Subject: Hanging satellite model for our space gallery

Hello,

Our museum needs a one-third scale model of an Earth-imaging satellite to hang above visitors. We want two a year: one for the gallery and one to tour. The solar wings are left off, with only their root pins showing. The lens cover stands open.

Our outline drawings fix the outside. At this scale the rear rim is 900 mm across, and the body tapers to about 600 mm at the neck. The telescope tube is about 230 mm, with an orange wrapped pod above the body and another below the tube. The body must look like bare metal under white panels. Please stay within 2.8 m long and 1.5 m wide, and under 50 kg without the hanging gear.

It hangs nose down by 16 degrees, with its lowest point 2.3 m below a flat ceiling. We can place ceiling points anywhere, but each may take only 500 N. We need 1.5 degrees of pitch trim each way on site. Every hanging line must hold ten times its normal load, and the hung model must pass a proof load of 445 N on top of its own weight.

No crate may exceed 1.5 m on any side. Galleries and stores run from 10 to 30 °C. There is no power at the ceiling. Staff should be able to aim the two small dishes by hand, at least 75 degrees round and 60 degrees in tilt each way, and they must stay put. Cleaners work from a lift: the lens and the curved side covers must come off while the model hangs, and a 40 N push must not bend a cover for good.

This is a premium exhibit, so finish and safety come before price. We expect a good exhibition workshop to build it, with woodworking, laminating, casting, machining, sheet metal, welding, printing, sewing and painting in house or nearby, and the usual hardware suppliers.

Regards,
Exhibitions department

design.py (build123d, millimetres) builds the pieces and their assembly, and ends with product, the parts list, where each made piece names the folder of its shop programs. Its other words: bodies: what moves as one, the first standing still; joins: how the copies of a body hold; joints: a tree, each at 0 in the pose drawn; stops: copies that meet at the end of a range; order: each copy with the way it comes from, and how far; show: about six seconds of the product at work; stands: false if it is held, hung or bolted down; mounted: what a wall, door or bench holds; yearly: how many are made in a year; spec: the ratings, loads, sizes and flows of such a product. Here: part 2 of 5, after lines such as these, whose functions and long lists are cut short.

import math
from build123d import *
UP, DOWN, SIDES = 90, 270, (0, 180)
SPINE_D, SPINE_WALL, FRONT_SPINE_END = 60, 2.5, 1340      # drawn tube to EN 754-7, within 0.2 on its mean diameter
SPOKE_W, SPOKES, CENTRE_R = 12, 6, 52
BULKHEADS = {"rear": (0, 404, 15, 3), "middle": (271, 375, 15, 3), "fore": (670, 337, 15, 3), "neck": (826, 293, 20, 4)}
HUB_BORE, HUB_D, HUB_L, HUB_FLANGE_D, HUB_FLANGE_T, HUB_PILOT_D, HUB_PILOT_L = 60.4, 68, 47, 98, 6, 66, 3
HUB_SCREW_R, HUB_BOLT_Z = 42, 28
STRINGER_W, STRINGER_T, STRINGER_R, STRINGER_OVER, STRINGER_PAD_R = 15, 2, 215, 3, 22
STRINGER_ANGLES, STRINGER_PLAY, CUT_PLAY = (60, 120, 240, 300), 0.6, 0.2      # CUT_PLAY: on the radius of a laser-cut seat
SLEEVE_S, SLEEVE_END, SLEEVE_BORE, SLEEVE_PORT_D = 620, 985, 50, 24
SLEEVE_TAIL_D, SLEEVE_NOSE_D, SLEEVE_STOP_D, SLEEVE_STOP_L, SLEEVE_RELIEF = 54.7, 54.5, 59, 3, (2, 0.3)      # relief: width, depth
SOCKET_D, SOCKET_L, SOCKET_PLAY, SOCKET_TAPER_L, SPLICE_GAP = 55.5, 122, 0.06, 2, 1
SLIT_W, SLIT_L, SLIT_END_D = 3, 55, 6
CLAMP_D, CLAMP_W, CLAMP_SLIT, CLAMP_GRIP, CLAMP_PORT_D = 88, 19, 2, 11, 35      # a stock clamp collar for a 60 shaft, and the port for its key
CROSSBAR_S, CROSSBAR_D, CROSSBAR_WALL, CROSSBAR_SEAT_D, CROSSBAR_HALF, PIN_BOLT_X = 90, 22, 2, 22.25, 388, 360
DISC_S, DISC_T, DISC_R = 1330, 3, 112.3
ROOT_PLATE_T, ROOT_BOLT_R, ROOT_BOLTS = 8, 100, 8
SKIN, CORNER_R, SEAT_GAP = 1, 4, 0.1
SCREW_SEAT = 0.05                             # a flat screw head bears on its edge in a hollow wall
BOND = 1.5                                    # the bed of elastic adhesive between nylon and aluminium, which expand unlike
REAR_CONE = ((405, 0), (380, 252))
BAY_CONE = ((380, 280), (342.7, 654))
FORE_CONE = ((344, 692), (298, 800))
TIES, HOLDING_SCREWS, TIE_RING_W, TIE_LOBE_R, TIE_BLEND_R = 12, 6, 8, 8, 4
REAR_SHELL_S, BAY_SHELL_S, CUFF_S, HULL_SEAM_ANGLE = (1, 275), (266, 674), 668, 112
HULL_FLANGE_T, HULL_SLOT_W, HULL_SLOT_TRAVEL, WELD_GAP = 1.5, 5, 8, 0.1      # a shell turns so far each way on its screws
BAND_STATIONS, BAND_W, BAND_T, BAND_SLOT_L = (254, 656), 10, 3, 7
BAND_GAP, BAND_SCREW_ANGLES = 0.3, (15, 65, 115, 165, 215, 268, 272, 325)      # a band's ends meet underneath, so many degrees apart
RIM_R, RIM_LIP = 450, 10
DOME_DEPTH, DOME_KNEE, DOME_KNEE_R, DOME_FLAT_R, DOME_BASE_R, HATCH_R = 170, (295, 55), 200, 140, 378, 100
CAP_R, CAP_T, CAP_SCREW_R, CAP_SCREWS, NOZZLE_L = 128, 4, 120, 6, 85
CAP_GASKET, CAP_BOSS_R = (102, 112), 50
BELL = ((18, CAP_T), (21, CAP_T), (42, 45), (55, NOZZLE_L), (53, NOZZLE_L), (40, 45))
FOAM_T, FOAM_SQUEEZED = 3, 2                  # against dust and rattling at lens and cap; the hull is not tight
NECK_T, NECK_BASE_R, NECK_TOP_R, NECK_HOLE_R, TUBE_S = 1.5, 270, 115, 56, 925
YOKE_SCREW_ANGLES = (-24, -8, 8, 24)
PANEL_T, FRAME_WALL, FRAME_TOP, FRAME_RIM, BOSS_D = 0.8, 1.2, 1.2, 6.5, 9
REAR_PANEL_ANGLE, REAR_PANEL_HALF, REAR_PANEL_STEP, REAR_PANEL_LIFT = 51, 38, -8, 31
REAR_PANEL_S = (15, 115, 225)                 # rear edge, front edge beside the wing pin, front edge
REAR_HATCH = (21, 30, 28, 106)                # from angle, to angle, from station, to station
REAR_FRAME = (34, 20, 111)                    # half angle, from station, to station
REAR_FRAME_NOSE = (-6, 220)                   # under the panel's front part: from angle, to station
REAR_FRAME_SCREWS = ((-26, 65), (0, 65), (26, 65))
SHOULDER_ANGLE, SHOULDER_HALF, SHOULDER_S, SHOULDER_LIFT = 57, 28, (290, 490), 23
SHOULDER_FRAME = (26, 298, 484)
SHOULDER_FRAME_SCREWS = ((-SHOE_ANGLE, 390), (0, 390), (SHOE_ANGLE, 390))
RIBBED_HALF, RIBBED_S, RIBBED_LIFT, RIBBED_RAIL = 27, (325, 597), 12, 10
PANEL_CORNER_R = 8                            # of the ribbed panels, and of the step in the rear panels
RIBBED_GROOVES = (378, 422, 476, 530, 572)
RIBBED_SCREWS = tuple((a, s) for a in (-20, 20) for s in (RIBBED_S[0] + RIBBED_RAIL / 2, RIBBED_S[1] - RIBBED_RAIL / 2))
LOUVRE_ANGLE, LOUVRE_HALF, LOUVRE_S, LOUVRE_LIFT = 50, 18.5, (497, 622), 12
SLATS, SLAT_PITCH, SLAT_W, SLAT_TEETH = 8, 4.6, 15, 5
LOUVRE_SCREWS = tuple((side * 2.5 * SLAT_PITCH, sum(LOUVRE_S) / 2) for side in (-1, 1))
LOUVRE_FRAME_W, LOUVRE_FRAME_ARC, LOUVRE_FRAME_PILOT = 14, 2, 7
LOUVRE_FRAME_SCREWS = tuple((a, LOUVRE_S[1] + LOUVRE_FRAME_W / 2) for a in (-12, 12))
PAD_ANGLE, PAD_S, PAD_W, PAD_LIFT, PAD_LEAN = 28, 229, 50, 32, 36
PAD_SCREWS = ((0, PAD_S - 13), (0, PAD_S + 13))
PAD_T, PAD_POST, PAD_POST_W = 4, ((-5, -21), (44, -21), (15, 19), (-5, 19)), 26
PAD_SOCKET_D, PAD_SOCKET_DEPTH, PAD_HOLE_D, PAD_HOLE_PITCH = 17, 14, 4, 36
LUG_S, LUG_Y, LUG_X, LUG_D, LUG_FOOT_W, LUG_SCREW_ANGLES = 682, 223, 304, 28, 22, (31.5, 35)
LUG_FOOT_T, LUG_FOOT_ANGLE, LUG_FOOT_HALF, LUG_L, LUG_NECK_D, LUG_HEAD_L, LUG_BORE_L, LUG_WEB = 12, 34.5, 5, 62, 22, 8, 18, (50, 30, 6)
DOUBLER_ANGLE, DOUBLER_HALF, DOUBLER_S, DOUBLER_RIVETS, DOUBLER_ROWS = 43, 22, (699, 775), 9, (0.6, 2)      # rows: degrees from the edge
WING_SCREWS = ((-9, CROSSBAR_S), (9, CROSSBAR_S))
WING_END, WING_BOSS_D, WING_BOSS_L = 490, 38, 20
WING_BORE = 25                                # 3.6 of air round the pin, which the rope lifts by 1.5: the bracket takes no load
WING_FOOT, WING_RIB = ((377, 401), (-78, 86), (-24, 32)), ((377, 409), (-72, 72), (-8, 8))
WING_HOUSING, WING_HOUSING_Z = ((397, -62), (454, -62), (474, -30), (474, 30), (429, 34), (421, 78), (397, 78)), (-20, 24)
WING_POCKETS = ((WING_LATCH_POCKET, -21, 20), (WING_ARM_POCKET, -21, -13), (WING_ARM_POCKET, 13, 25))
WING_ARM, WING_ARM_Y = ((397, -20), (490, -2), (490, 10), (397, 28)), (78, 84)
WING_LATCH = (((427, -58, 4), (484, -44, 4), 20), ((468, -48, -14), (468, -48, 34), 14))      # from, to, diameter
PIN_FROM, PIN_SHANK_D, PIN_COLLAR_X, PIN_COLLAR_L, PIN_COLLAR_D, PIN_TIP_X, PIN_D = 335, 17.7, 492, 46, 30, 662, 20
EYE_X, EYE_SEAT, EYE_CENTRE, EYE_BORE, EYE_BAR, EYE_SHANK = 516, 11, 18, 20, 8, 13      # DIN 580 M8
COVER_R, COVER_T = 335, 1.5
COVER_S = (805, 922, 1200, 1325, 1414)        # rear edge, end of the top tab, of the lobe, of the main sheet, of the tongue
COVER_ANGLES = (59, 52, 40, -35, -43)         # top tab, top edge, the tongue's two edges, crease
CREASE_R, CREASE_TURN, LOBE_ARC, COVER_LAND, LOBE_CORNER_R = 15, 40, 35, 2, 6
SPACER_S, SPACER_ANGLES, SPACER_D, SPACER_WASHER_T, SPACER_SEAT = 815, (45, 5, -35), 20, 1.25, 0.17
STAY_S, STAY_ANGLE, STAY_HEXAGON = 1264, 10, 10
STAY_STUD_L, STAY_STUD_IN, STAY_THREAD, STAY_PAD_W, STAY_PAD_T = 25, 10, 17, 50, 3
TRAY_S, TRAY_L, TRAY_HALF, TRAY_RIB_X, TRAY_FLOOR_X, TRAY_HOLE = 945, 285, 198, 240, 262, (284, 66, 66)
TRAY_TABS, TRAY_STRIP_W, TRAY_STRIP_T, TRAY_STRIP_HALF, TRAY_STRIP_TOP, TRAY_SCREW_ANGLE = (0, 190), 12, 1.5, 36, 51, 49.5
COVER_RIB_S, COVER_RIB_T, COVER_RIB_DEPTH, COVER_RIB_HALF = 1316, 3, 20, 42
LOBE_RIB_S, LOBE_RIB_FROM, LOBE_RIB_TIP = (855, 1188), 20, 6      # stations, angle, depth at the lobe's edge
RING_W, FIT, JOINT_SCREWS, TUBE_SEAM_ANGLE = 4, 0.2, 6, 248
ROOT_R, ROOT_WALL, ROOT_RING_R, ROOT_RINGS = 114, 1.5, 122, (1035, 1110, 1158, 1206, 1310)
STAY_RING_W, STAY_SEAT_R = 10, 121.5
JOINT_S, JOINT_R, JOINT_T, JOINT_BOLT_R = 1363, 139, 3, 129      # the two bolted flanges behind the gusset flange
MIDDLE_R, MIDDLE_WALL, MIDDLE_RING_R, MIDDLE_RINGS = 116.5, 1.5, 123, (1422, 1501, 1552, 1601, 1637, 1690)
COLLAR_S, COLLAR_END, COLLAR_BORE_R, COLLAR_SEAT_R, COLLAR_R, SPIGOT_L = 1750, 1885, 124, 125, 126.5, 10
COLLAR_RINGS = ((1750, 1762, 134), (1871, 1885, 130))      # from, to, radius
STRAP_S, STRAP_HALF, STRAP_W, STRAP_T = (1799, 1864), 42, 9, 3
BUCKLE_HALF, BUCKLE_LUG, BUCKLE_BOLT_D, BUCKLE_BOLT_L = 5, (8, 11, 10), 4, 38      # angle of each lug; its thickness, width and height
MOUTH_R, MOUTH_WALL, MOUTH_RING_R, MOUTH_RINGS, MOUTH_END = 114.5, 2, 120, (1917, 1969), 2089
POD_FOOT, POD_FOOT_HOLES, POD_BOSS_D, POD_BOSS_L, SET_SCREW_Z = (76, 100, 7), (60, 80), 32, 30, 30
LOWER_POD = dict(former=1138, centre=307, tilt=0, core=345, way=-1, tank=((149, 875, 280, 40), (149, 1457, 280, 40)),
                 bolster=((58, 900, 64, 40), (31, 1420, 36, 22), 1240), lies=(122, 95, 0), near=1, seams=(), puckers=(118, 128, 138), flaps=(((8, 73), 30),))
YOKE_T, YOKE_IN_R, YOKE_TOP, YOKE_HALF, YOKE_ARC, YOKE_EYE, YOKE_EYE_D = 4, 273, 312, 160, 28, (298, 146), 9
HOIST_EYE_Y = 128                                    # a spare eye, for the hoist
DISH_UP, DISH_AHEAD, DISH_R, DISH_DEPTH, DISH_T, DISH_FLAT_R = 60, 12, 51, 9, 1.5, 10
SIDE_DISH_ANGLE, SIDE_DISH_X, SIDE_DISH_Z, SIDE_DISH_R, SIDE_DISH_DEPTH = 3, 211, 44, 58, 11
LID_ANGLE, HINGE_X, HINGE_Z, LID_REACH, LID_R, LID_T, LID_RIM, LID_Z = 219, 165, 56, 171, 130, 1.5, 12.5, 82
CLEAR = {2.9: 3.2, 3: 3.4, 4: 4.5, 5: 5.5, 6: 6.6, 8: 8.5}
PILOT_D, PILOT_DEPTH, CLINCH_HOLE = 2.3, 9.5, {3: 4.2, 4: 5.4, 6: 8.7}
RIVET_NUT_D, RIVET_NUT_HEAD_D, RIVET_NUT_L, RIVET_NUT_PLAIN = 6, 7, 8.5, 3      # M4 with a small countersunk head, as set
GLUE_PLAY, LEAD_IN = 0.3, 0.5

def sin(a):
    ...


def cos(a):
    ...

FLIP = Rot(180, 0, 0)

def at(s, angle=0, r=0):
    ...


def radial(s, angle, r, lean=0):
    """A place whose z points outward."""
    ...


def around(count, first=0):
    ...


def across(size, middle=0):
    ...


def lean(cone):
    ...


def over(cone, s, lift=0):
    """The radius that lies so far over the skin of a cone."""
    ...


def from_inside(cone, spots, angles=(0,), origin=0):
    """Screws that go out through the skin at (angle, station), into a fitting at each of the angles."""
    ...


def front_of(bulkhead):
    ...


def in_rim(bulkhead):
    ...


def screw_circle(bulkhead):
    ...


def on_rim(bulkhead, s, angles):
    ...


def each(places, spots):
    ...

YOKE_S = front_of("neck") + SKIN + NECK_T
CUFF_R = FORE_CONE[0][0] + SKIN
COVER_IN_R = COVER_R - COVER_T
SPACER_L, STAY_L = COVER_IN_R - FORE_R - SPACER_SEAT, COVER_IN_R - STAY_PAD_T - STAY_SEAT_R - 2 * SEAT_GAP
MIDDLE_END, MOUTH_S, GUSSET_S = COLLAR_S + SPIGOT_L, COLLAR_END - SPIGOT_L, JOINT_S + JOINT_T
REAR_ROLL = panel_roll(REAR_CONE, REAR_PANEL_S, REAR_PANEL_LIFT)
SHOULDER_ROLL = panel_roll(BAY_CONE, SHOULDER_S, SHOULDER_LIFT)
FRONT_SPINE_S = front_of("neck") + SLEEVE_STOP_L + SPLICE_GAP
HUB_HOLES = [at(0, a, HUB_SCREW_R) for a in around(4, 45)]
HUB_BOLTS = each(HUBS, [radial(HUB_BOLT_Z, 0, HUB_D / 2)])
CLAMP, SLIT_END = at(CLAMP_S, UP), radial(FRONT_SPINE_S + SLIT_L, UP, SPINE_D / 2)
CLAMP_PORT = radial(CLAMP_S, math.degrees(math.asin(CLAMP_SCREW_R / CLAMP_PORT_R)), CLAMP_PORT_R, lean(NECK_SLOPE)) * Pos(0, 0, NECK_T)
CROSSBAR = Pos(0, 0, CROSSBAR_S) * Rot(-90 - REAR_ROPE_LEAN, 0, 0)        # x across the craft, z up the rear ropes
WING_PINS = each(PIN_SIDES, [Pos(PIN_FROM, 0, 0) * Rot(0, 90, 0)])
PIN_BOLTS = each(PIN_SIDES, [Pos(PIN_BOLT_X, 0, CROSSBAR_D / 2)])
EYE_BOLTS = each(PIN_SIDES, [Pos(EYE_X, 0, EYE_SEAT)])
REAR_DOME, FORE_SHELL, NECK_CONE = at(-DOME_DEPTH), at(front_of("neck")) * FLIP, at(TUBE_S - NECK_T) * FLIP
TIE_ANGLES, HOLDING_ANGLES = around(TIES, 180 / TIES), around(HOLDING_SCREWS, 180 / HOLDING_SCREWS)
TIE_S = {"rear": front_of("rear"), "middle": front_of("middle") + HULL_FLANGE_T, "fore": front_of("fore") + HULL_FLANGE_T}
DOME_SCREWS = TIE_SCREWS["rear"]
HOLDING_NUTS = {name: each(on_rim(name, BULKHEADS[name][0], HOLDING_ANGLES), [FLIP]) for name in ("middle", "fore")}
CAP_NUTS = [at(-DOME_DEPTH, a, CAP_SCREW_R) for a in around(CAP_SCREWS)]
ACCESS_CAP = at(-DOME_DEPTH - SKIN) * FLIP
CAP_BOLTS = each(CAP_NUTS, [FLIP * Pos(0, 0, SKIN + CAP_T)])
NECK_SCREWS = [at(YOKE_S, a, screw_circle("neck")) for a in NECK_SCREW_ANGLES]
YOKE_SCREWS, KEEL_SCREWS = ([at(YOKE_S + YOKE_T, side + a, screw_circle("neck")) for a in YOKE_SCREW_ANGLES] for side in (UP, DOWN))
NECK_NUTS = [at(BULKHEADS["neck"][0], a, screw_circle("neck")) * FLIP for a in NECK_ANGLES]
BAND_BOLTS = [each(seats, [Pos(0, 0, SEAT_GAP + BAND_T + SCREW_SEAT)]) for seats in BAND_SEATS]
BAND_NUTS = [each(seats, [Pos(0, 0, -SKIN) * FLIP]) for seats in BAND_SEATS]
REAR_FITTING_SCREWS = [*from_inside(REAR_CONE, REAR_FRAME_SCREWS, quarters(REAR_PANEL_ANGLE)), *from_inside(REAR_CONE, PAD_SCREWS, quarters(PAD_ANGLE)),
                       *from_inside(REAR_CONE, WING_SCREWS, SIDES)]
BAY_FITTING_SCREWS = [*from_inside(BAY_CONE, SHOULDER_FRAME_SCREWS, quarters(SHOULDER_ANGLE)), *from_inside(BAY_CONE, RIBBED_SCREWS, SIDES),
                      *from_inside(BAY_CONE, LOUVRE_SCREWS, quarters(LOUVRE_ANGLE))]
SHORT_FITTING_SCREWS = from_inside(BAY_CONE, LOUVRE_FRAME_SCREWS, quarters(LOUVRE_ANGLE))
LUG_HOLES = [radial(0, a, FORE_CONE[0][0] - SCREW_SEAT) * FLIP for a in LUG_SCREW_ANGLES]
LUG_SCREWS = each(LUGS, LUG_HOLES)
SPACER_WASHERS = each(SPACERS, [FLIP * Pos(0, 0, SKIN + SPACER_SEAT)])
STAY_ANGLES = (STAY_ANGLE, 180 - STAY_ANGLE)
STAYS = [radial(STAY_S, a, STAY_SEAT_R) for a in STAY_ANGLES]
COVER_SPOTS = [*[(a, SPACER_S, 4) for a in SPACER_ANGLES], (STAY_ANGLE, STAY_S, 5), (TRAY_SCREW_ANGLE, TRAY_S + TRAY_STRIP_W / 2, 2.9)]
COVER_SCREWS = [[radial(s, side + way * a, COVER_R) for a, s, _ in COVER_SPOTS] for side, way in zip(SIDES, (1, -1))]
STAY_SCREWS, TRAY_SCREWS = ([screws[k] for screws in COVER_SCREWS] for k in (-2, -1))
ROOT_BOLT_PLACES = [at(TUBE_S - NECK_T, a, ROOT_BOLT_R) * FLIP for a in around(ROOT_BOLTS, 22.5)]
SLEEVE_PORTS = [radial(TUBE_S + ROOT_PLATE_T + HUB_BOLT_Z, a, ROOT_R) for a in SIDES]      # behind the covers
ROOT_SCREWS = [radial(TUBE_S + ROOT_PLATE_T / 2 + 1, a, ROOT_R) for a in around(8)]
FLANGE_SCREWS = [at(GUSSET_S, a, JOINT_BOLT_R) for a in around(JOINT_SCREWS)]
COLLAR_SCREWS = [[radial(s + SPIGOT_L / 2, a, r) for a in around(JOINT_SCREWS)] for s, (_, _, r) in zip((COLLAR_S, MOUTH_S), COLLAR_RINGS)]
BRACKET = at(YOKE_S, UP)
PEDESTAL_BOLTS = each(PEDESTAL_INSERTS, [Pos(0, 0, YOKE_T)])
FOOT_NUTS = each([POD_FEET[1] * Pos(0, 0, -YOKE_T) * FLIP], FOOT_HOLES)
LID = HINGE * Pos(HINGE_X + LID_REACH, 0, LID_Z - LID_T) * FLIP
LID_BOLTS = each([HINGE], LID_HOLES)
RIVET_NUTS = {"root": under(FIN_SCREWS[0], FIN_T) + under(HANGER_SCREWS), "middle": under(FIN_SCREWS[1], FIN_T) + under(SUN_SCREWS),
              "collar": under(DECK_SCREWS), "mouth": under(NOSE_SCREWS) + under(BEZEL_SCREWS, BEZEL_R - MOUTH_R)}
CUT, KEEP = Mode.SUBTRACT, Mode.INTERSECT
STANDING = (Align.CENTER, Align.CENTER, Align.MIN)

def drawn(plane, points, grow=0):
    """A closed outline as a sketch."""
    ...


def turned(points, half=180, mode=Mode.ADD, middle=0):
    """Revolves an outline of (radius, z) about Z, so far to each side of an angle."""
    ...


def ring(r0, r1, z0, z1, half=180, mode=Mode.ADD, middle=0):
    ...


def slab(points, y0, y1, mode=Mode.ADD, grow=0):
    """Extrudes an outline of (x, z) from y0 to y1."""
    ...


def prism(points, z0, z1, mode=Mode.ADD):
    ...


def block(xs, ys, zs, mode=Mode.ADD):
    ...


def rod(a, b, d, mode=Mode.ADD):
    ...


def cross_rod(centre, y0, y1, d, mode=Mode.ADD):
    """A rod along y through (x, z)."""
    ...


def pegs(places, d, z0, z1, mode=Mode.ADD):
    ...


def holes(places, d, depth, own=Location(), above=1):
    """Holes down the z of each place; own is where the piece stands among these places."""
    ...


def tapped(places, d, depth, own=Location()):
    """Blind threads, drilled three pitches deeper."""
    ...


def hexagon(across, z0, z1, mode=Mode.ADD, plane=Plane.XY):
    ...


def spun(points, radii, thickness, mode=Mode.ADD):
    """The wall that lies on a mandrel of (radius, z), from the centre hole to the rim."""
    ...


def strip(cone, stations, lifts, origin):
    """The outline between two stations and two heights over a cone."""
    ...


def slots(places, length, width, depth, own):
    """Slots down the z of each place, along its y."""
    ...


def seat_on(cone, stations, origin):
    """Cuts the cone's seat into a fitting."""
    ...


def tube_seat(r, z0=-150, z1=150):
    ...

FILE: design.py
FRONT_SPINE_L, SPINE_BORE_R = FRONT_SPINE_END - FRONT_SPINE_S, SPINE_D / 2 - SPINE_WALL
SOCKET = [(SOCKET_D / 2 + LEAD_IN, 0), (SOCKET_D / 2, LEAD_IN), (SOCKET_D / 2, SOCKET_L), (SPINE_BORE_R, SOCKET_L + SOCKET_TAPER_L)]


def make_front_spine():
    """It is bonded in its hub and disc at the trial fit, clamped on the sleeve and with the neck cone bolted down, so that socket and flange agree."""
    own = at(FRONT_SPINE_S)
    with BuildPart() as spine:
        turned([*SOCKET, (SPINE_BORE_R, FRONT_SPINE_L), (SPINE_D / 2, FRONT_SPINE_L), (SPINE_D / 2, 0)])
        holes(HUB_BOLTS[4:], CLEAR[8], HUB_D, own)
        holes([SLIT_END], SLIT_END_D, 2 * SPINE_WALL, own)
        block(across(SLIT_W), (0, SPINE_D), (0, SLIT_L), CUT)
    return spine.part


# Along the sleeve: its tail, the stop against the rear spine, the seat in the socket, and a nose that finds the bore.
SLEEVE_L, SLEEVE_STOP_Z, SLEEVE_SEAT_END = SLEEVE_END - SLEEVE_S, front_of("neck") - SLEEVE_S, FRONT_SPINE_S + SOCKET_L - SOCKET_TAPER_L - SLEEVE_S
SLEEVE_SEAT_R = (SOCKET_D - SOCKET_PLAY) / 2
SLEEVE_TAIL = [(SLEEVE_TAIL_D / 2 - 1, 0), (SLEEVE_TAIL_D / 2, 1), (SLEEVE_TAIL_D / 2, SLEEVE_STOP_Z), (SLEEVE_STOP_D / 2, SLEEVE_STOP_Z)]
SLEEVE_FRONT = [(SLEEVE_STOP_D / 2, SLEEVE_STOP_Z + SLEEVE_STOP_L), (SLEEVE_SEAT_R, SLEEVE_STOP_Z + SLEEVE_STOP_L), (SLEEVE_SEAT_R, SLEEVE_SEAT_END),
                (SLEEVE_NOSE_D / 2, SLEEVE_SEAT_END + SOCKET_TAPER_L), (SLEEVE_NOSE_D / 2, SLEEVE_L - 1), (SLEEVE_NOSE_D / 2 - 1, SLEEVE_L)]
SLEEVE_GROOVE = (SLEEVE_STOP_Z - SLEEVE_RELIEF[0], SLEEVE_STOP_Z, SLEEVE_TAIL_D / 2 - SLEEVE_RELIEF[1])      # from, to, radius


def make_spine_sleeve():
    """Joins the two spines; the bolts of three hubs go through it. Its seat is greased."""
    z0, z1, floor = SLEEVE_GROOVE
    with BuildPart() as sleeve:
        turned([(SLEEVE_BORE / 2, 0), *SLEEVE_TAIL, *SLEEVE_FRONT, (SLEEVE_BORE / 2, SLEEVE_L)])
        ring(floor, SPINE_D / 2, z0, z1, mode=CUT)
        holes(HUB_BOLTS[2:], CLEAR[8], HUB_D, at(SLEEVE_S))
    return sleeve.part


HUB_PILOT = [(HUB_PILOT_D / 2 - 0.5, -HUB_PILOT_L), (HUB_PILOT_D / 2, 0.5 - HUB_PILOT_L), (HUB_PILOT_D / 2, 0), (HUB_FLANGE_D / 2, 0)]
HUB_BODY = [(HUB_FLANGE_D / 2, HUB_FLANGE_T), (HUB_D / 2, HUB_FLANGE_T), (HUB_D / 2, HUB_L - 1), (HUB_D / 2 - 1, HUB_L)]
HUB_INSIDE = [(HUB_BORE / 2 + 1, HUB_L), (HUB_BORE / 2, HUB_L - 1), (HUB_BORE / 2, 1 - HUB_PILOT_L), (HUB_BORE / 2 + 1, -HUB_PILOT_L)]


def make_hub():
    """Slides freely to its place. Its cross bolt is a shear pin; once the frame is welded, epoxy is injected at its chamfered mouths and takes up the play."""
    with BuildPart() as hub:
        turned([*HUB_PILOT, *HUB_BODY, *HUB_INSIDE])
        pegs(HUB_HOLES, 5, 0, HUB_FLANGE_T, CUT)
        holes([radial(HUB_BOLT_Z, 0, HUB_D / 2)], CLEAR[8], HUB_D + 1)
    return hub.part


def bulkhead_web(name):
    """Rim, spokes and centre, with a square hole for each stringer, which is welded into its inner corner."""
    radius, side = BULKHEADS[name][1], STRINGER_W + STRINGER_PLAY
    stringers = [at(0, a, STRINGER_R) * Rot(0, 0, -45) * Pos(side / 2, side / 2) for a in STRINGER_ANGLES]
    with BuildSketch() as windows:
        Circle(in_rim(name))
        Circle(CENTRE_R, mode=CUT)
        with PolarLocations(radius / 2, SPOKES):
            Rectangle(radius, SPOKE_W, mode=CUT)
        fillet(windows.vertices(), 12)
    with BuildSketch() as web:
        Circle(radius)
        add(windows.sketch, mode=CUT)
        with Locations(*stringers):
            Circle(STRINGER_PAD_R)
            Rectangle(side, side, mode=CUT)
        Circle(HUB_PILOT_D / 2 + CUT_PLAY, mode=CUT)
        with Locations(*HUB_HOLES):
            Circle(CLEAR[5] / 2, mode=CUT)
    return web.sketch


def rim_slots(name, angles):
    """Curved slots on a bulkhead's screw circle, in which a shell can turn."""
    radius = screw_circle(name)
    half = math.degrees(HULL_SLOT_TRAVEL / radius)
    with BuildSketch() as pattern:
        for a in angles:
            SlotArc(CenterArc((0, 0), radius, a - half, 2 * half, mode=Mode.PRIVATE), HULL_SLOT_W)
    return pattern.sketch


def bulkhead(name, nuts=(), d=4):
    """With a slot for each tie, and the seats of its clinch nuts."""
    s, _, _, thickness = BULKHEADS[name]
    with BuildPart() as plate:
        extrude(bulkhead_web(name), thickness)
        if name in TIE_S:
            extrude(rim_slots(name, TIE_ANGLES), thickness, dir=(0, 0, 1), mode=CUT)
        if nuts:
            holes(nuts, CLINCH_HOLE[d], 2 * thickness, at(s))
    return plate.part


def make_rear_bulkhead():
    return bulkhead("rear")


def make_middle_bulkhead():
    return bulkhead("middle", HOLDING_NUTS["middle"])


def make_fore_bulkhead():
    return bulkhead("fore", HOLDING_NUTS["fore"])


def make_neck_bulkhead():
    return bulkhead("neck", NECK_NUTS, 6)


STRINGER_L = front_of("neck") + 2 * STRINGER_OVER


def make_stringer():
    w, t = STRINGER_W, STRINGER_T
    with BuildPart() as angle:
        prism([(0, 0), (w, 0), (w, t), (t, t), (t, w), (0, w)], 0, STRINGER_L)
    return angle.part


CROSSBAR_HOLES = [*PIN_BOLTS, radial(CROSSBAR_S, UP, CROSSBAR_D / 2)]


def make_crossbar():
    with BuildPart() as bar:
        rod((-CROSSBAR_HALF, 0, 0), (CROSSBAR_HALF, 0, 0), CROSSBAR_D)
        rod((-CROSSBAR_HALF, 0, 0), (CROSSBAR_HALF, 0, 0), CROSSBAR_D - 2 * CROSSBAR_WALL, CUT)
        holes(CROSSBAR_HOLES, CLEAR[6], CROSSBAR_D + 1, CROSSBAR)
    return bar.part


def make_centring_disc():
    with BuildPart() as disc:
        with BuildSketch():
            Circle(DISC_R)
            Circle(HUB_BORE / 2, mode=CUT)
            with PolarLocations(70, 6):
                Circle(29, mode=CUT)
        extrude(amount=DISC_T)
    return disc.part


ROOT_SCREW_DEPTH = 10


def make_root_plate():
    """Closes the telescope's root and takes the neck cone's screws."""
    with BuildPart() as plate:
        with BuildSketch():
            Circle(DISC_R)
            Circle(HUB_PILOT_D / 2 + CUT_PLAY, mode=CUT)
            with PolarLocations(76, ROOT_BOLTS):
                Circle(20, mode=CUT)
            with Locations(*HUB_HOLES):
                Circle(CLEAR[5] / 2, mode=CUT)
        extrude(amount=ROOT_PLATE_T)
        holes(ROOT_BOLT_PLACES, 6, 2 * ROOT_PLATE_T, at(TUBE_S))
        tapped(ROOT_SCREWS, 3, ROOT_SCREW_DEPTH, at(TUBE_S))
    return plate.part


def neck_plate(outline):
    """A plate whose inner edge follows the foot of the neck cone."""
    with BuildSketch() as plate:
        corner = (YOKE_IN_R * cos(YOKE_ARC), YOKE_IN_R * sin(YOKE_ARC))
        with BuildLine():
            Polyline((corner[0], -corner[1]), *[(x, -y) for x, y in outline], *outline[::-1], corner)
            ThreePointArc(corner, (YOKE_IN_R, 0), (corner[0], -corner[1]))
        make_face()
        fillet(plate.vertices().filter_by(lambda v: v.X > corner[0] + 1), 8)
        with Locations(*[at(0, a, screw_circle("neck")) for a in YOKE_SCREW_ANGLES]):
            Circle(CLEAR[6] / 2, mode=CUT)
    return plate.sketch


def make_yoke():
    """Carries the front ropes and the pedestal."""
    with BuildPart() as yoke:
        extrude(neck_plate([(YOKE_EYE[0] - 14, YOKE_HALF), (YOKE_TOP, YOKE_HALF)]), YOKE_T, dir=(0, 0, 1))
        holes([Pos(YOKE_EYE[0], side * y, YOKE_T) for side in (-1, 1) for y in (YOKE_EYE[1], HOIST_EYE_Y)], YOKE_EYE_D, YOKE_T)
        holes(PEDESTAL_BOLTS, CLEAR[6], YOKE_T, BRACKET)
    return yoke.part


def make_keel_plate():
    """Carries the lower pod."""
    with BuildPart() as keel:
        extrude(neck_plate([(268, 140), (LOWER_POD["core"] + POD_FOOT[0] / 2 + 3, POD_FOOT[1] / 2 + 4)]), YOKE_T, dir=(0, 0, 1))
        holes(FOOT_NUTS, CLEAR[6], YOKE_T + 1, at(YOKE_S, DOWN))
    return keel.part


# ================================================================ hull
def shell_mandrel(bulkhead_name, *line):
    """From the hole in the front flange to the rear rim; the line is given as (radius, station)."""
    front = front_of(bulkhead_name)
    points = [(in_rim(bulkhead_name), 0), (line[0][0], 0), *[(r, front - s) for r, s in line]]
    return points, [CORNER_R] * (len(points) - 2), SKIN


NECK_DEPTH = TUBE_S - YOKE_S
MANDRELS = {
    "fore shell": shell_mandrel("neck", FORE_CONE[1], FORE_CONE[0], (FORE_CONE[0][0], CUFF_S)),
    "neck cone": ([(NECK_HOLE_R, 0), (NECK_TOP_R - NECK_T, 0), (NECK_BASE_R, NECK_DEPTH), (BULKHEADS["neck"][1], NECK_DEPTH)], [CORNER_R] * 2, NECK_T),
    "rear dome": ([(HATCH_R, 0), (DOME_FLAT_R, 0), DOME_KNEE, (DOME_BASE_R, DOME_DEPTH), (RIM_R - SKIN, DOME_DEPTH), (RIM_R - SKIN, DOME_DEPTH + RIM_LIP)],
                  [40, DOME_KNEE_R, CORNER_R + SKIN, CORNER_R], SKIN),
    "lid": ([(0, 0), (LID_R - LID_T, 0), (LID_R - LID_T, LID_RIM)], [3], LID_T),
    "dish": ([(CLEAR[3] / 2, 0), (DISH_R / 2, 0), (DISH_R, DISH_DEPTH)], [(DISH_R / 2 - DISH_FLAT_R) * DISH_R / DISH_DEPTH], DISH_T),
    "side dish": ([(CLEAR[3] / 2, 0), (SIDE_DISH_R / 2, 0), (SIDE_DISH_R, SIDE_DISH_DEPTH)], [(SIDE_DISH_R / 2 - DISH_FLAT_R) * SIDE_DISH_R / SIDE_DISH_DEPTH], DISH_T),
}
# The cones that are rolled from sheet: the cone they follow, their stations, the height of their middle over it, their thickness, and the angle and gap of their seam.
ROLLED_CONES = {
    "rear shell": (REAR_CONE, REAR_SHELL_S, -SKIN / 2, SKIN, HULL_SEAM_ANGLE, 0),
    "bay shell": (BAY_CONE, BAY_SHELL_S, -SKIN / 2, SKIN, HULL_SEAM_ANGLE, 0),
    **{name: (cone, (s, s + BAND_W), SEAT_GAP + BAND_T / 2, BAND_T, DOWN, BAND_GAP) for name, cone, s in zip(("rear band", "fore band"), (REAR_CONE, BAY_CONE), BAND_STATIONS)},
}
PIN_PORTS = [radial(CROSSBAR_S, a, over(REAR_CONE, CROSSBAR_S) + 2) for a in SIDES]
# The holes of each spun or rolled piece: where it stands, then (places, diameter, depth).
SHELL_HOLES = {
    "rear shell": (at(REAR_SHELL_S[0]), [(REAR_FITTING_SCREWS, CLEAR[2.9], 3), (BAND_NUTS[0], CLINCH_HOLE[3], 3), (PIN_PORTS, WING_BORE, 6)]),
    "bay shell": (at(BAY_SHELL_S[0]), [(BAY_FITTING_SCREWS + SHORT_FITTING_SCREWS, CLEAR[2.9], 3), (BAND_NUTS[1], CLINCH_HOLE[3], 3)]),
    "fore shell": (FORE_SHELL, [(NECK_NUTS, CLEAR[6], 7), (LUG_SCREWS, CLEAR[2.9], 3), (SPACER_WASHERS, CLEAR[4], 3)]),
    "neck cone": (NECK_CONE, [(NECK_SCREWS + YOKE_SCREWS + KEEL_SCREWS, CLEAR[6], 7), (ROOT_BOLT_PLACES, CLEAR[6], 3), ([CLAMP_PORT], CLAMP_PORT_D, 4)]),
    "rear dome": (REAR_DOME, [(DOME_SCREWS, CLEAR[4], 3), (CAP_NUTS, CLINCH_HOLE[4], 3)]),
    "lid": (LID, [(LID_BOLTS, CLEAR[2.9], 3)]),
}


def spun_piece(name):
    own, patterns = SHELL_HOLES.get(name, (None, ()))
    with BuildPart() as shell:
        spun(*MANDRELS[name])
        for places, d, depth in patterns:
            holes(places, d, depth, own)
    return shell.part


def cone_wall(name):
    """The wall of a rolled cone, from its rear edge; its edges are square to the sheet."""
    cone, (s0, s1), lift, thickness, seam, gap = ROLLED_CONES[name]
    out, ahead = thickness / 2 * cos(lean(cone)), thickness / 2 * sin(lean(cone))
    turned([(over(cone, s, lift) + side * out, s - s0 + side * ahead) for s, side in ((s0, -1), (s0, 1), (s1, 1), (s1, -1))], 180 - gap / 2, middle=seam + 180)


def rolled_shell(name):
    """Its seam is welded and dressed flush, under the panels."""
    own, patterns = SHELL_HOLES[name]
    with BuildPart() as shell:
        cone_wall(name)
        for places, d, depth in patterns:
            holes(places, d, depth, own)
    return shell.part


def make_rear_shell():
    return rolled_shell("rear shell")


def make_bay_shell():
    """The instrument bay; its rear edge laps over the rear shell."""
    return rolled_shell("bay shell")


def shell_flange(bulkhead_name, cone, stations):
    """Welded into a shell's front edge and dressed flat for the next shell's ring; the screws pass it in curved slots"""
    with BuildPart() as flange:
        with BuildSketch():
            Circle(over(cone, stations[1], -SKIN) - WELD_GAP)
            Circle(in_rim(bulkhead_name), mode=CUT)
            add(rim_slots(bulkhead_name, [*TIE_ANGLES, *HOLDING_ANGLES]), mode=CUT)
        extrude(amount=HULL_FLANGE_T)
    return flange.part


def make_rear_flange():
    return shell_flange("middle", REAR_CONE, REAR_SHELL_S)


def make_bay_flange():
    return shell_flange("fore", BAY_CONE, BAY_SHELL_S)


def tie_ring(bulkhead_name, shell_r):
    """Stitch-welded inside a shell's rear edge, in a jig that sets its distance from the shell's flange. Each lobe takes a clinch nut;
    the heads of the holding screws and the ends of the crossbar pass between the lobes"""
    radius, nuts = shell_r - WELD_GAP, on_rim(bulkhead_name, 0, TIE_ANGLES)
    with BuildSketch() as opening:
        Circle(radius - TIE_RING_W)
        with Locations(*nuts):
            Circle(TIE_LOBE_R, mode=CUT)
            Rectangle(TIE_RING_W, 2 * TIE_LOBE_R, align=(Align.MIN, Align.CENTER), mode=CUT)
        corners = opening.vertices().filter_by(lambda v: abs(math.hypot(v.X, v.Y) - radius + TIE_RING_W) < 0.01 and abs(v.Y) > 1)
        fillet(corners, TIE_BLEND_R)
    with BuildPart() as hoop:
        with BuildSketch():
            Circle(radius)
            add(opening.sketch, mode=CUT)
        extrude(amount=HULL_FLANGE_T)
        pegs(nuts, CLINCH_HOLE[4], 0, HULL_FLANGE_T, CUT)
    return hoop.part


def make_rear_tie_ring():
    return tie_ring("rear", over(REAR_CONE, TIE_S["rear"] + HULL_FLANGE_T, -SKIN))


def make_bay_tie_ring():
    return tie_ring("middle", over(BAY_CONE, TIE_S["middle"] + HULL_FLANGE_T, -SKIN))


def make_fore_tie_ring():
    return tie_ring("fore", FORE_CONE[0][0])


def make_fore_shell():
    return spun_piece("fore shell")


def make_neck_cone():
    return spun_piece("neck cone")


def make_rear_dome():
    """Its flange is the rear rim."""
    return spun_piece("rear dome")


def make_access_cap():
    """With the engine's bell"""
    with BuildPart() as cap:
        ring(0, CAP_R, 0, CAP_T)
        ring(CAP_BOSS_R, CAP_GASKET[1] + 1, 0, FOAM_SQUEEZED, mode=CUT)
        turned(BELL)
        holes(CAP_BOLTS, CLEAR[4], CAP_T, ACCESS_CAP)
    return cap.part


def flat_ring(r0, r1, thickness):
    with BuildPart() as piece:
        ring(r0, r1, 0, thickness)
    return piece.part


def make_cap_gasket():
    return flat_ring(*CAP_GASKET, FOAM_T)


def band(name, k):
    """It lies on one shell, just behind the edge of the next, and is screwed to it through slots."""
    with BuildPart() as hoop:
        cone_wall(name)
        slots(BAND_BOLTS[k], BAND_SLOT_L, CLEAR[3], BAND_T + 1, at(BAND_STATIONS[k]))
    return hoop.part


def make_rear_band():
    return band("rear band", 0)


def make_fore_band():
    return band("fore band", 1)


def within_roll(roll, inset, mode):
    axis, radius = roll
    pegs([axis * Rot(0, 0, 180)], 2 * (radius - inset), -400, 400, mode)


def rear_panel(hand):
    rear, notch, front = (s - REAR_PANEL_S[0] for s in REAR_PANEL_S)
    a0, a1, s0, s1 = REAR_HATCH
    with BuildPart() as panel:
        ring(300, RIM_R + 30, rear, front, REAR_PANEL_HALF)
        ring(290, RIM_R + 40, notch, front + 1, 20, CUT, hand * (REAR_PANEL_STEP - 20))
        fillet(panel.edges().filter_by(lambda e: all(abs(math.degrees(math.atan2(v.Y, v.X)) - hand * REAR_PANEL_STEP) < 0.1 for v in e.vertices())).filter_by(Plane.XY), PANEL_CORNER_R)
        ring(290, RIM_R + 40, s0 - REAR_PANEL_S[0], s1 - REAR_PANEL_S[0], (a1 - a0) / 2, CUT, hand * (a0 + a1) / 2)
        within_roll(REAR_ROLL, 0, KEEP)
        within_roll(REAR_ROLL, PANEL_T, CUT)
    return panel.part


def make_rear_panel_right():
    return rear_panel(1)


def make_rear_panel_left():
    return rear_panel(-1)


def make_shoulder_panel():
    with BuildPart() as panel:
        ring(300, RIM_R, 0, SHOULDER_S[1] - SHOULDER_S[0], SHOULDER_HALF)
        within_roll(SHOULDER_ROLL, 0, KEEP)
        within_roll(SHOULDER_ROLL, PANEL_T, CUT)
    return panel.part


def frame_box(cone, stations, half, middle, window, lifts, roll, origin):
    """Four walls and a rim round a window; half, middle and window are angles."""
    s0, s1 = stations
    wall, through = math.degrees(FRAME_WALL / over(cone, s0)), (-1, lifts[1] + 1)
    with BuildPart() as room:
        turned(strip(cone, (s0 + FRAME_WALL, s1 - FRAME_WALL), through, origin), half - wall, middle=middle)
        within_roll(roll, PANEL_T + BOND + FRAME_TOP, KEEP)
    with BuildPart() as box:
        turned(strip(cone, stations, lifts, origin), half, middle=middle)
        add(room.part, mode=CUT)
        turned(strip(cone, (s0 + FRAME_RIM, s1 - FRAME_RIM), through, origin), window or half - 4 * wall, CUT, middle)
    return box.part


def panel_frame(cone, size, screws, roll, origin, lift, deck_from=None, hand=0):
    """The black frame that holds a panel off the hull, with a cross wall and a boss at each screw.
    The panel lies on the cross walls, which so set the thickness of its elastic bed on the rim"""
    half, s0, s1 = size
    wall, places = math.degrees(FRAME_WALL / over(cone, s0)), from_inside(cone, screws, origin=origin)
    first, front = REAR_FRAME_NOSE
    with BuildPart() as frame:
        add(frame_box(cone, (s0, s1), half, 0, deck_from, (SEAT_GAP, lift + 8), roll, origin))
        if hand:
            add(frame_box(cone, (s1 - FRAME_WALL / 2, front), (half - first) / 2 - 2 * wall, hand * (half + first) / 2, None, (2 * SEAT_GAP, lift + 7), roll, origin))
        within_roll(roll, PANEL_T + BOND, KEEP)
        for angle, _ in screws:
            end = front if hand and hand * angle > first else s1
            turned(strip(cone, (s0 + FRAME_WALL / 2, end - FRAME_WALL / 2), (3 * SEAT_GAP, lift + 6), origin), wall / 2, middle=angle)
        pegs(places, BOSS_D, -14, -SKIN - SCREW_SEAT - 1.5 * SEAT_GAP)
        within_roll(roll, PANEL_T + SEAT_GAP, KEEP)
        holes(places, PILOT_D, PILOT_DEPTH + 1)
    return frame.part


def rear_frame(hand):
    return panel_frame(REAR_CONE, REAR_FRAME, REAR_FRAME_SCREWS, REAR_ROLL, REAR_PANEL_S[0], REAR_PANEL_LIFT, REAR_HATCH[0] - 1, hand)


def make_rear_frame_right():
    return rear_frame(1)


def make_rear_frame_left():
    return rear_frame(-1)


def make_shoulder_frame():
    return panel_frame(BAY_CONE, SHOULDER_FRAME, SHOULDER_FRAME_SCREWS, SHOULDER_ROLL, SHOULDER_S[0], SHOULDER_LIFT)


def make_ribbed_panel():
    s0, s1 = RIBBED_S
    with BuildPart() as panel:
        turned(strip(BAY_CONE, RIBBED_S, (SEAT_GAP, RIBBED_LIFT), s0), RIBBED_HALF)
        fillet(panel.edges().sort_by(SortBy.LENGTH)[:4], PANEL_CORNER_R)
        turned(strip(BAY_CONE, (s0 + RIBBED_RAIL, s1 - RIBBED_RAIL), (-1, RIBBED_LIFT - 2.2), s0), RIBBED_HALF - 0.4, CUT)
        for s in RIBBED_GROOVES:
            turned(strip(BAY_CONE, (s - 1.5, s + 1.5), (RIBBED_LIFT - 1, RIBBED_LIFT + 1), s0), RIBBED_HALF + 1, CUT)
        holes(from_inside(BAY_CONE, RIBBED_SCREWS, origin=s0), PILOT_D, PILOT_DEPTH + 1)
    return panel.part


def make_louvre():
    """Toothed slats on a curved base; those that take no screw are hollow."""
    s0, s1 = LOUVRE_S
    base, step, half = 2, (s1 - s0) / SLAT_TEETH, math.degrees(SLAT_W / 2 / over(BAY_CONE, s0))
    with BuildPart() as louvre:
        turned(strip(BAY_CONE, LOUVRE_S, (SEAT_GAP, base), s0), LOUVRE_HALF)
        for k in range(SLATS):
            middle = (k - (SLATS - 1) / 2) * SLAT_PITCH
            turned(strip(BAY_CONE, (s0 + 2, s1 - 2), (1, LOUVRE_LIFT), s0), half, middle=middle)
            if abs(middle) != LOUVRE_SCREWS[1][0]:
                turned(strip(BAY_CONE, (s0 + 4, s1 - 4), (-1, LOUVRE_LIFT - 5.5), s0), 0.8 * half, CUT, middle)
        for k in range(1, SLAT_TEETH):
            turned(strip(BAY_CONE, (s0 + k * step - 3, s0 + k * step + 3), (LOUVRE_LIFT - 4, LOUVRE_LIFT + 1), s0), LOUVRE_HALF, CUT)
        holes(from_inside(BAY_CONE, LOUVRE_SCREWS, origin=s0), PILOT_D, PILOT_DEPTH + 1)
    return louvre.part

def make_louvre_frame():
    """Its front bar is hollow between the screws."""
    s0, s1 = LOUVRE_S
    with BuildPart() as frame:
        turned(strip(BAY_CONE, (s0, s1 + LOUVRE_FRAME_W), (SEAT_GAP, LOUVRE_LIFT - 3), s0), LOUVRE_HALF + LOUVRE_FRAME_ARC)
        turned(strip(BAY_CONE, (s0 - 1, s1 + 0.4), (-1, LOUVRE_LIFT), s0), LOUVRE_HALF + 0.1, CUT)
        turned(strip(BAY_CONE, (s1 + 2.5, s1 + LOUVRE_FRAME_W - 2), (-1, LOUVRE_LIFT - 5), s0), LOUVRE_FRAME_SCREWS[1][0] - 1, CUT)
        holes(from_inside(BAY_CONE, LOUVRE_FRAME_SCREWS, origin=s0), PILOT_D, LOUVRE_FRAME_PILOT + 1)
    return frame.part


def make_pad():
    """A square hold-down plate of the solar wings, leaning forward on a post."""
    top = radial(0, 0, over(REAR_CONE, PAD_S, PAD_LIFT), PAD_LEAN)
    with BuildPart() as pad:
        slab([(over(REAR_CONE, PAD_S) + x, z) for x, z in PAD_POST], *across(PAD_POST_W))
        with Locations(top * Pos(0, 0, -PAD_T)):
            Box(PAD_W, PAD_W, PAD_T, align=STANDING)
        seat_on(REAR_CONE, across(PAD_W + 10, PAD_S), PAD_S)
        holes([top], PAD_SOCKET_D, PAD_SOCKET_DEPTH)
        holes([top * Pos(x, y) for x in across(PAD_HOLE_PITCH) for y in across(PAD_HOLE_PITCH)], PAD_HOLE_D, PAD_T)
        holes(from_inside(REAR_CONE, PAD_SCREWS, origin=PAD_S), PILOT_D, PILOT_DEPTH + 1)
    return pad.part


def make_lug():
    """A tubular eye that points to the side, on a foot."""
    r, (web_l, web_w, web_t) = CUFF_R, LUG_WEB
    with BuildPart() as lug:
        ring(r, r + LUG_FOOT_T, *across(LUG_FOOT_W), LUG_FOOT_HALF, middle=LUG_FOOT_ANGLE)
        for length, d in ((LUG_L, LUG_NECK_D), (LUG_HEAD_L, LUG_D)):
            rod((LUG_X - length, LUG_Y, 0), (LUG_X, LUG_Y, 0), d)
        block((LUG_X - web_l, LUG_X - LUG_HEAD_L), (LUG_Y - web_w, LUG_Y), across(web_t))
        tube_seat(r)
        rod((LUG_X - LUG_BORE_L, LUG_Y, 0), (LUG_X, LUG_Y, 0), LUG_D / 2, CUT)
        holes(LUG_HOLES, PILOT_D, PILOT_DEPTH + 1)
    return lug.part


def make_doubler():
    """A thin plate with two rows of rivet heads down each side. It stretches with the hull, so a thin elastic bed under all of it will do."""
    s0, s1 = DOUBLER_S
    stations = [s0 + (k + 0.5) * (s1 - s0) / DOUBLER_RIVETS for k in range(DOUBLER_RIVETS)]
    with BuildPart() as plate:
        turned(strip(FORE_CONE, DOUBLER_S, (2 * SEAT_GAP, 1.6), s0), DOUBLER_HALF)
        pegs([radial(s - s0, side * (DOUBLER_HALF - row), over(FORE_CONE, s), lean(FORE_CONE)) for s in stations for row in DOUBLER_ROWS for side in (-1, 1)], 4, 1, 2.8)
    return plate.part


def make_wing_bracket():
    """Dresses the root of a wing pin: a foot, a housing, an arm on one side and a latch on the other."""
    with BuildPart() as bracket:
        block(*WING_FOOT)
        block(*WING_RIB)
        prism(WING_HOUSING, *WING_HOUSING_Z)
        for pocket in WING_POCKETS:
            prism(*pocket, CUT)
        slab(WING_ARM, *WING_ARM_Y)
        rod((WING_END - WING_BOSS_L, 0, 0), (WING_END, 0, 0), WING_BOSS_D)
        for barrel in WING_LATCH:
            rod(*barrel)
        seat_on(REAR_CONE, across(80, CROSSBAR_S), CROSSBAR_S)
        rod((0, 0, 0), (WING_END, 0, 0), WING_BORE, CUT)
        holes(from_inside(REAR_CONE, WING_SCREWS, origin=CROSSBAR_S), PILOT_D, PILOT_DEPTH + 1)
    return bracket.part


PIN_COLLAR_Z, PIN_L = PIN_COLLAR_X - PIN_FROM, PIN_TIP_X - PIN_FROM
PIN_SHANK = [(PIN_SHANK_D / 2 - 1, 0), (PIN_SHANK_D / 2, 1), (PIN_SHANK_D / 2, PIN_COLLAR_Z), (PIN_COLLAR_D / 2, PIN_COLLAR_Z)]
PIN_TIP = [(PIN_COLLAR_D / 2, PIN_COLLAR_Z + PIN_COLLAR_L), (PIN_D / 2, PIN_COLLAR_Z + PIN_COLLAR_L), (PIN_D / 2, PIN_L - 2), (PIN_D / 2 - 2, PIN_L)]
PIN_FLAT_L = 24


def make_wing_pin():
    """Plugs into the crossbar; the eye bolt stands on the flat of its collar."""
    z = EYE_X - PIN_FROM
    with BuildPart() as pin:
        turned([(0, 0), *PIN_SHANK, *PIN_TIP, (0, PIN_L)])
        block((-PIN_COLLAR_D, -EYE_SEAT), (-PIN_COLLAR_D, PIN_COLLAR_D), (z - PIN_FLAT_L / 2, z + PIN_FLAT_L / 2), CUT)
        holes(EYE_BOLTS[:1], 8, PIN_COLLAR_D, WING_PINS[0])
        holes(PIN_BOLTS[:1], CLEAR[6], CROSSBAR_D, WING_PINS[0])
    return pin.part


# ================================================================ covers
def crease_line(inset):
    """The crease with a land on each side, so far inside the sheet; gives the land where the lobe begins."""
    crease = COVER_ANGLES[-1]
    land = PolarLine(at(0, crease, COVER_IN_R - inset).position, COVER_LAND, crease - 90)
    fold = JernArc(land @ 1, land % 1, CREASE_R + COVER_T + inset, CREASE_TURN)
    return Line(fold @ 1, fold @ 1 + (fold % 1) * COVER_LAND)


def cover(hand):
    """One sheet: the main roll, a crease, and the lobe beside the lower pod, which meets it in a round corner. hand is -1 for the mirrored one."""
    rear, tab, lobe, main, tongue = (s - COVER_S[0] for s in COVER_S)
    top, edge, high, low, crease = COVER_ANGLES
    r, corner = LOBE_CORNER_R, radial(lobe + LOBE_CORNER_R, crease, COVER_R) * Pos(0, -LOBE_CORNER_R)
    with BuildPart() as sheet:
        with BuildSketch():
            with BuildLine():
                land = crease_line(0)
                JernArc(land @ 1, land % 1, COVER_IN_R, -LOBE_ARC)
                offset(amount=COVER_T, side=Side.LEFT)
            make_face()
        extrude(amount=lobe + r, dir=(0, 0, 1))
        with BuildSketch(Plane(corner)) as notch:
            with Locations((r, r)):
                RectangleRounded(lobe, lobe, r, align=(Align.MAX, Align.MAX))
        extrude(notch.sketch, COVER_R, both=True, mode=CUT)
        for a0, a1, z in ((edge, top, tab), (crease, edge, main), (low, high, tongue)):
            ring(COVER_IN_R, COVER_R, rear, z, (a1 - a0) / 2, middle=(a0 + a1) / 2)
        for place, (_, _, d) in zip(COVER_SCREWS[0], COVER_SPOTS):
            holes([place], CLEAR[d], 3, at(COVER_S[0]))
        if hand < 0:
            mirror(about=Plane.YZ, mode=Mode.REPLACE)
    return sheet.part


def make_near_cover():
    return cover(1)


def make_far_cover():
    return cover(-1)


def cover_tray(hand):
    """Two ribs and a web, a flat floor and clips. Ribs and web reach the cover, and so set the elastic bed of the two strips; a screw holds the longer strip."""
    x, y, d = TRAY_HOLE
    bed, lobe_rib = COVER_IN_R - BOND, LOBE_RIB_S[1] - TRAY_S
    screw = at(TRAY_S).inverse() * TRAY_SCREWS[0] * Pos(0, 0, -COVER_T - SEAT_GAP)
    with BuildPart() as tray:
        block((TRAY_FLOOR_X, TRAY_FLOOR_X + 1.2), (-TRAY_HALF, TRAY_HALF), (0, TRAY_L))
        block((TRAY_FLOOR_X, COVER_R), (-0.75, 0.75), (0, TRAY_L))
        for z, inner in ((0, TRAY_FLOOR_X), (TRAY_L - 2, TRAY_RIB_X)):
            block((inner, COVER_R), (-TRAY_HALF, TRAY_HALF), (z, z + 2))
        for z, top in ((0, TRAY_STRIP_TOP), (TRAY_L - TRAY_STRIP_W, TRAY_STRIP_HALF)):
            ring(bed - TRAY_STRIP_T, bed, z, z + TRAY_STRIP_W, (top + TRAY_STRIP_HALF) / 2, middle=(top - TRAY_STRIP_HALF) / 2)
        ring(bed - TRAY_STRIP_T - 4, COVER_R, 0, 2, (TRAY_STRIP_TOP - TRAY_STRIP_HALF) / 2 + 1, middle=(TRAY_STRIP_TOP + TRAY_STRIP_HALF) / 2 - 1)
        for z in TRAY_TABS:
            for side in (-1, 1):
                block((TRAY_RIB_X + 4, TRAY_FLOOR_X + 6), (side * (TRAY_HALF - 14), side * (TRAY_HALF + 24)), (z, z + 12))
        ring(0, COVER_IN_R - SEAT_GAP, 0, TRAY_L, 60, KEEP)
        pegs([screw], BOSS_D, -PILOT_DEPTH - 1, 0)
        holes([screw], PILOT_D, PILOT_DEPTH)
        holes([Pos(x + 4, side * y, TRAY_L) for side in (-1, 1)], d, 2)
        ring(COVER_IN_R - COVER_RIB_DEPTH - 1, COVER_R, lobe_rib - 2, lobe_rib + COVER_RIB_T + 2, 45, CUT, LOBE_RIB_FROM - 44)
        if hand < 0:
            mirror(about=Plane.XZ, mode=Mode.REPLACE)
    return tray.part


def make_cover_tray():
    return cover_tray(1)


def make_far_cover_tray():
    return cover_tray(-1)


def make_lobe_rib():
    """Runs from the main roll across the crease to the lobe's edge"""
    crease = COVER_ANGLES[-1]
    with BuildPart() as rib:
        with BuildSketch():
            with BuildLine():
                arcs = [CenterArc((0, 0), COVER_IN_R - inset, crease, LOBE_RIB_FROM - crease) for inset in (SEAT_GAP, COVER_RIB_DEPTH)]
                outer, inner = crease_line(SEAT_GAP), crease_line(COVER_RIB_DEPTH)
                lobe = JernArc(outer @ 1, outer % 1, COVER_IN_R - SEAT_GAP, 1 - LOBE_ARC)
                tip = Line(lobe @ 1, lobe @ 1 + (lobe % 1).cross(Vector(0, 0, LOBE_RIB_TIP)))
                TangentArc(inner @ 1, tip @ 1, tangent=inner % 1)
                Line(arcs[0] @ 1, arcs[1] @ 1)
            make_face()
        extrude(amount=COVER_RIB_T, dir=(0, 0, 1))
    return rib.part


STAY_PAD_R = COVER_IN_R - SEAT_GAP - STAY_PAD_T
STAY_PAD_HALF = math.degrees(STAY_PAD_W / 2 / STAY_PAD_R)


def make_stay_pad():
    """Spreads the stay's moment over the sheet"""
    with BuildPart() as pad:
        ring(STAY_PAD_R, STAY_PAD_R + STAY_PAD_T, *across(STAY_PAD_W), STAY_PAD_HALF)
        holes([radial(0, 0, COVER_IN_R)], CLEAR[5], STAY_PAD_T + 1)
    return pad.part


def make_cover_rib():
    with BuildPart() as rib:
        ring(COVER_IN_R - COVER_RIB_DEPTH, COVER_IN_R - SEAT_GAP, 0, COVER_RIB_T, COVER_RIB_HALF)
    return rib.part


STANDOFF_THREAD = 10


def make_cover_spacer():
    with BuildPart() as post:
        ring(0, SPACER_D / 2, 0, SPACER_L)
        tapped([FLIP, Pos(0, 0, SPACER_L)], 4, STANDOFF_THREAD)
    return post.part


def make_cover_stay():
    """A spanner draws it tight on its stud."""
    with BuildPart() as stay:
        hexagon(STAY_HEXAGON, 0, STAY_L)
        tapped([FLIP], 6, STAY_THREAD)
        tapped([Pos(0, 0, STAY_L)], 5, STANDOFF_THREAD)
    return stay.part


# ================================================================ telescope
# Each rolled section: its two ends, its radius and its wall. Root and middle end inside their flanges.
SECTIONS = {"root": ((TUBE_S + 0.5, JOINT_S - 1), ROOT_R, ROOT_WALL), "middle": ((JOINT_S + 1, MIDDLE_END), MIDDLE_R, MIDDLE_WALL),
            "mouth": ((MOUTH_S, MOUTH_END), MOUTH_R, MOUTH_WALL)}
# The holes of each section: (places, diameter, depth). The stays' studs and the collar's screws reach through the wall, and so pin their rings to it.
SECTION_HOLES = {
    "root": [(ROOT_SCREWS, CLEAR[3], 4), (SLEEVE_PORTS, SLEEVE_PORT_D, 5), (STAYS, CLEAR[6], 11)],
    "middle": [(COLLAR_SCREWS[0], CLEAR[4], 21)],
    "collar": [(COLLAR_SCREWS[0] + COLLAR_SCREWS[1], CLEAR[4], 11)],
    "mouth": [(COLLAR_SCREWS[1], CLEAR[4], 19)],
}
RIVET_NUT_OUTLINE = [(RIVET_NUT_HEAD_D / 2, 0), (RIVET_NUT_D / 2, (RIVET_NUT_D - RIVET_NUT_HEAD_D) / 2), (RIVET_NUT_D / 2, -RIVET_NUT_L)]


def section_holes(name, own):
    for places, d, depth in SECTION_HOLES[name]:
        holes(places, d, depth, own)
    seat = revolve(drawn(Plane.XZ, [(0, 0.5), (RIVET_NUT_HEAD_D / 2 + 0.5, 0.5), *RIVET_NUT_OUTLINE[1:], (0, -RIVET_NUT_L)]), Axis.Z, mode=Mode.PRIVATE)
    with Locations(*each([own.inverse()], RIVET_NUTS[name])):
        add(seat, mode=CUT)


def section(name):
    """Its seam lies underneath, welded and dressed flush."""
    (s0, s1), r, wall = SECTIONS[name]
    with BuildPart() as tube:
        ring(r - wall, r, 0, s1 - s0, middle=TUBE_SEAM_ANGLE + 180)
        section_holes(name, at(s0))
    return tube.part


def make_root_section():
    return section("root")


def make_middle_section():
    return section("middle")


def make_mouth_section():
    return section("mouth")


COLLAR_L = COLLAR_END - COLLAR_S


def collar_seat(z, way):
    """The bore at one end of the collar, as (radius, z) inward from there."""
    return [(COLLAR_SEAT_R + LEAD_IN, z), (COLLAR_SEAT_R, z + way * LEAD_IN), (COLLAR_SEAT_R, z + way * SPIGOT_L), (COLLAR_BORE_R, z + way * SPIGOT_L)]


def make_collar_section():
    """Turned inside and out; it joins middle and mouth, and carries the dishes."""
    with BuildPart() as collar:
        turned([*collar_seat(0, 1), *collar_seat(COLLAR_L, -1)[::-1], (COLLAR_R, COLLAR_L), (COLLAR_R, 0)])
        for s0, s1, r in COLLAR_RINGS:
            ring(COLLAR_R - 0.5, r, s0 - COLLAR_S, s1 - COLLAR_S)
        section_holes("collar", at(COLLAR_S))
    return collar.part


def make_deck_strap():
    """Runs from deck to deck, with a buckle of two lugs and a bolt. It stretches with the collar, on a thin elastic bed."""
    seat, (thickness, width, height) = COLLAR_R + 2 * SEAT_GAP, BUCKLE_LUG
    with BuildPart() as strap:
        ring(seat, seat + STRAP_T, *across(STRAP_W), STRAP_HALF)
        for side in (-1, 1):
            ring(seat, seat + height, *across(width), math.degrees(thickness / 2 / seat), middle=side * BUCKLE_HALF)
        cross_rod((seat + (STRAP_T + height) / 2 - 1, 0), *across(BUCKLE_BOLT_L), BUCKLE_BOLT_D)
    return strap.part


def make_root_ring():
    return flat_ring(ROOT_R + FIT, ROOT_RING_R, RING_W)


def make_middle_ring():
    return flat_ring(MIDDLE_R + FIT, MIDDLE_RING_R, RING_W)


def make_mouth_ring():
    return flat_ring(MOUTH_R + FIT, MOUTH_RING_R, RING_W)


STAY_RING, RING_THREAD = at(STAY_S - STAY_RING_W / 2), 22


def make_stay_ring():
    """With a flat and a thread for each stay."""
    with BuildPart() as hoop:
        with BuildSketch():
            Circle(ROOT_RING_R)
            Circle(ROOT_R + FIT, mode=CUT)
            with Locations(*[at(0, a, STAY_SEAT_R) for a in STAY_ANGLES]):
                Rectangle(STAY_HEXAGON, ROOT_RING_R, align=(Align.MIN, Align.CENTER), mode=CUT)
        extrude(amount=STAY_RING_W)
        holes(STAYS, 6, RING_THREAD, STAY_RING)
    return hoop.part


SPIGOTS = (at(COLLAR_S), at(MOUTH_S))


def spigot(k, r):
    """A ring on a section's end, which enters the collar and takes its screws"""
    with BuildPart() as hoop:
        ring(r + FIT, COLLAR_SEAT_R - FIT, 0, SPIGOT_L)
        holes(COLLAR_SCREWS[k], 4, RING_THREAD, SPIGOTS[k])
    return hoop.part


def make_middle_spigot():
    return spigot(0, MIDDLE_R)


def make_mouth_spigot():
    return spigot(1, MOUTH_R)


def joint_flange(r, d):
    """Welded round a section's end"""
    with BuildPart() as flange:
        ring(r + FIT, JOINT_R, 0, JOINT_T)
        holes(FLANGE_SCREWS, d, JOINT_T, at(JOINT_S))
    return flange.part


def make_root_flange():
    return joint_flange(ROOT_R, CLINCH_HOLE[6])


def make_middle_flange():
    return joint_flange(MIDDLE_R, CLEAR[6])


def centring_lands(z0, z1):
    """They centre a nylon ring on the middle section, and so set the thickness of its elastic bed"""
    for a in around(JOINT_SCREWS, 30):
        ring(MIDDLE_R + FIT, MIDDLE_R + BOND + 1, z0, z1, 3, middle=a)
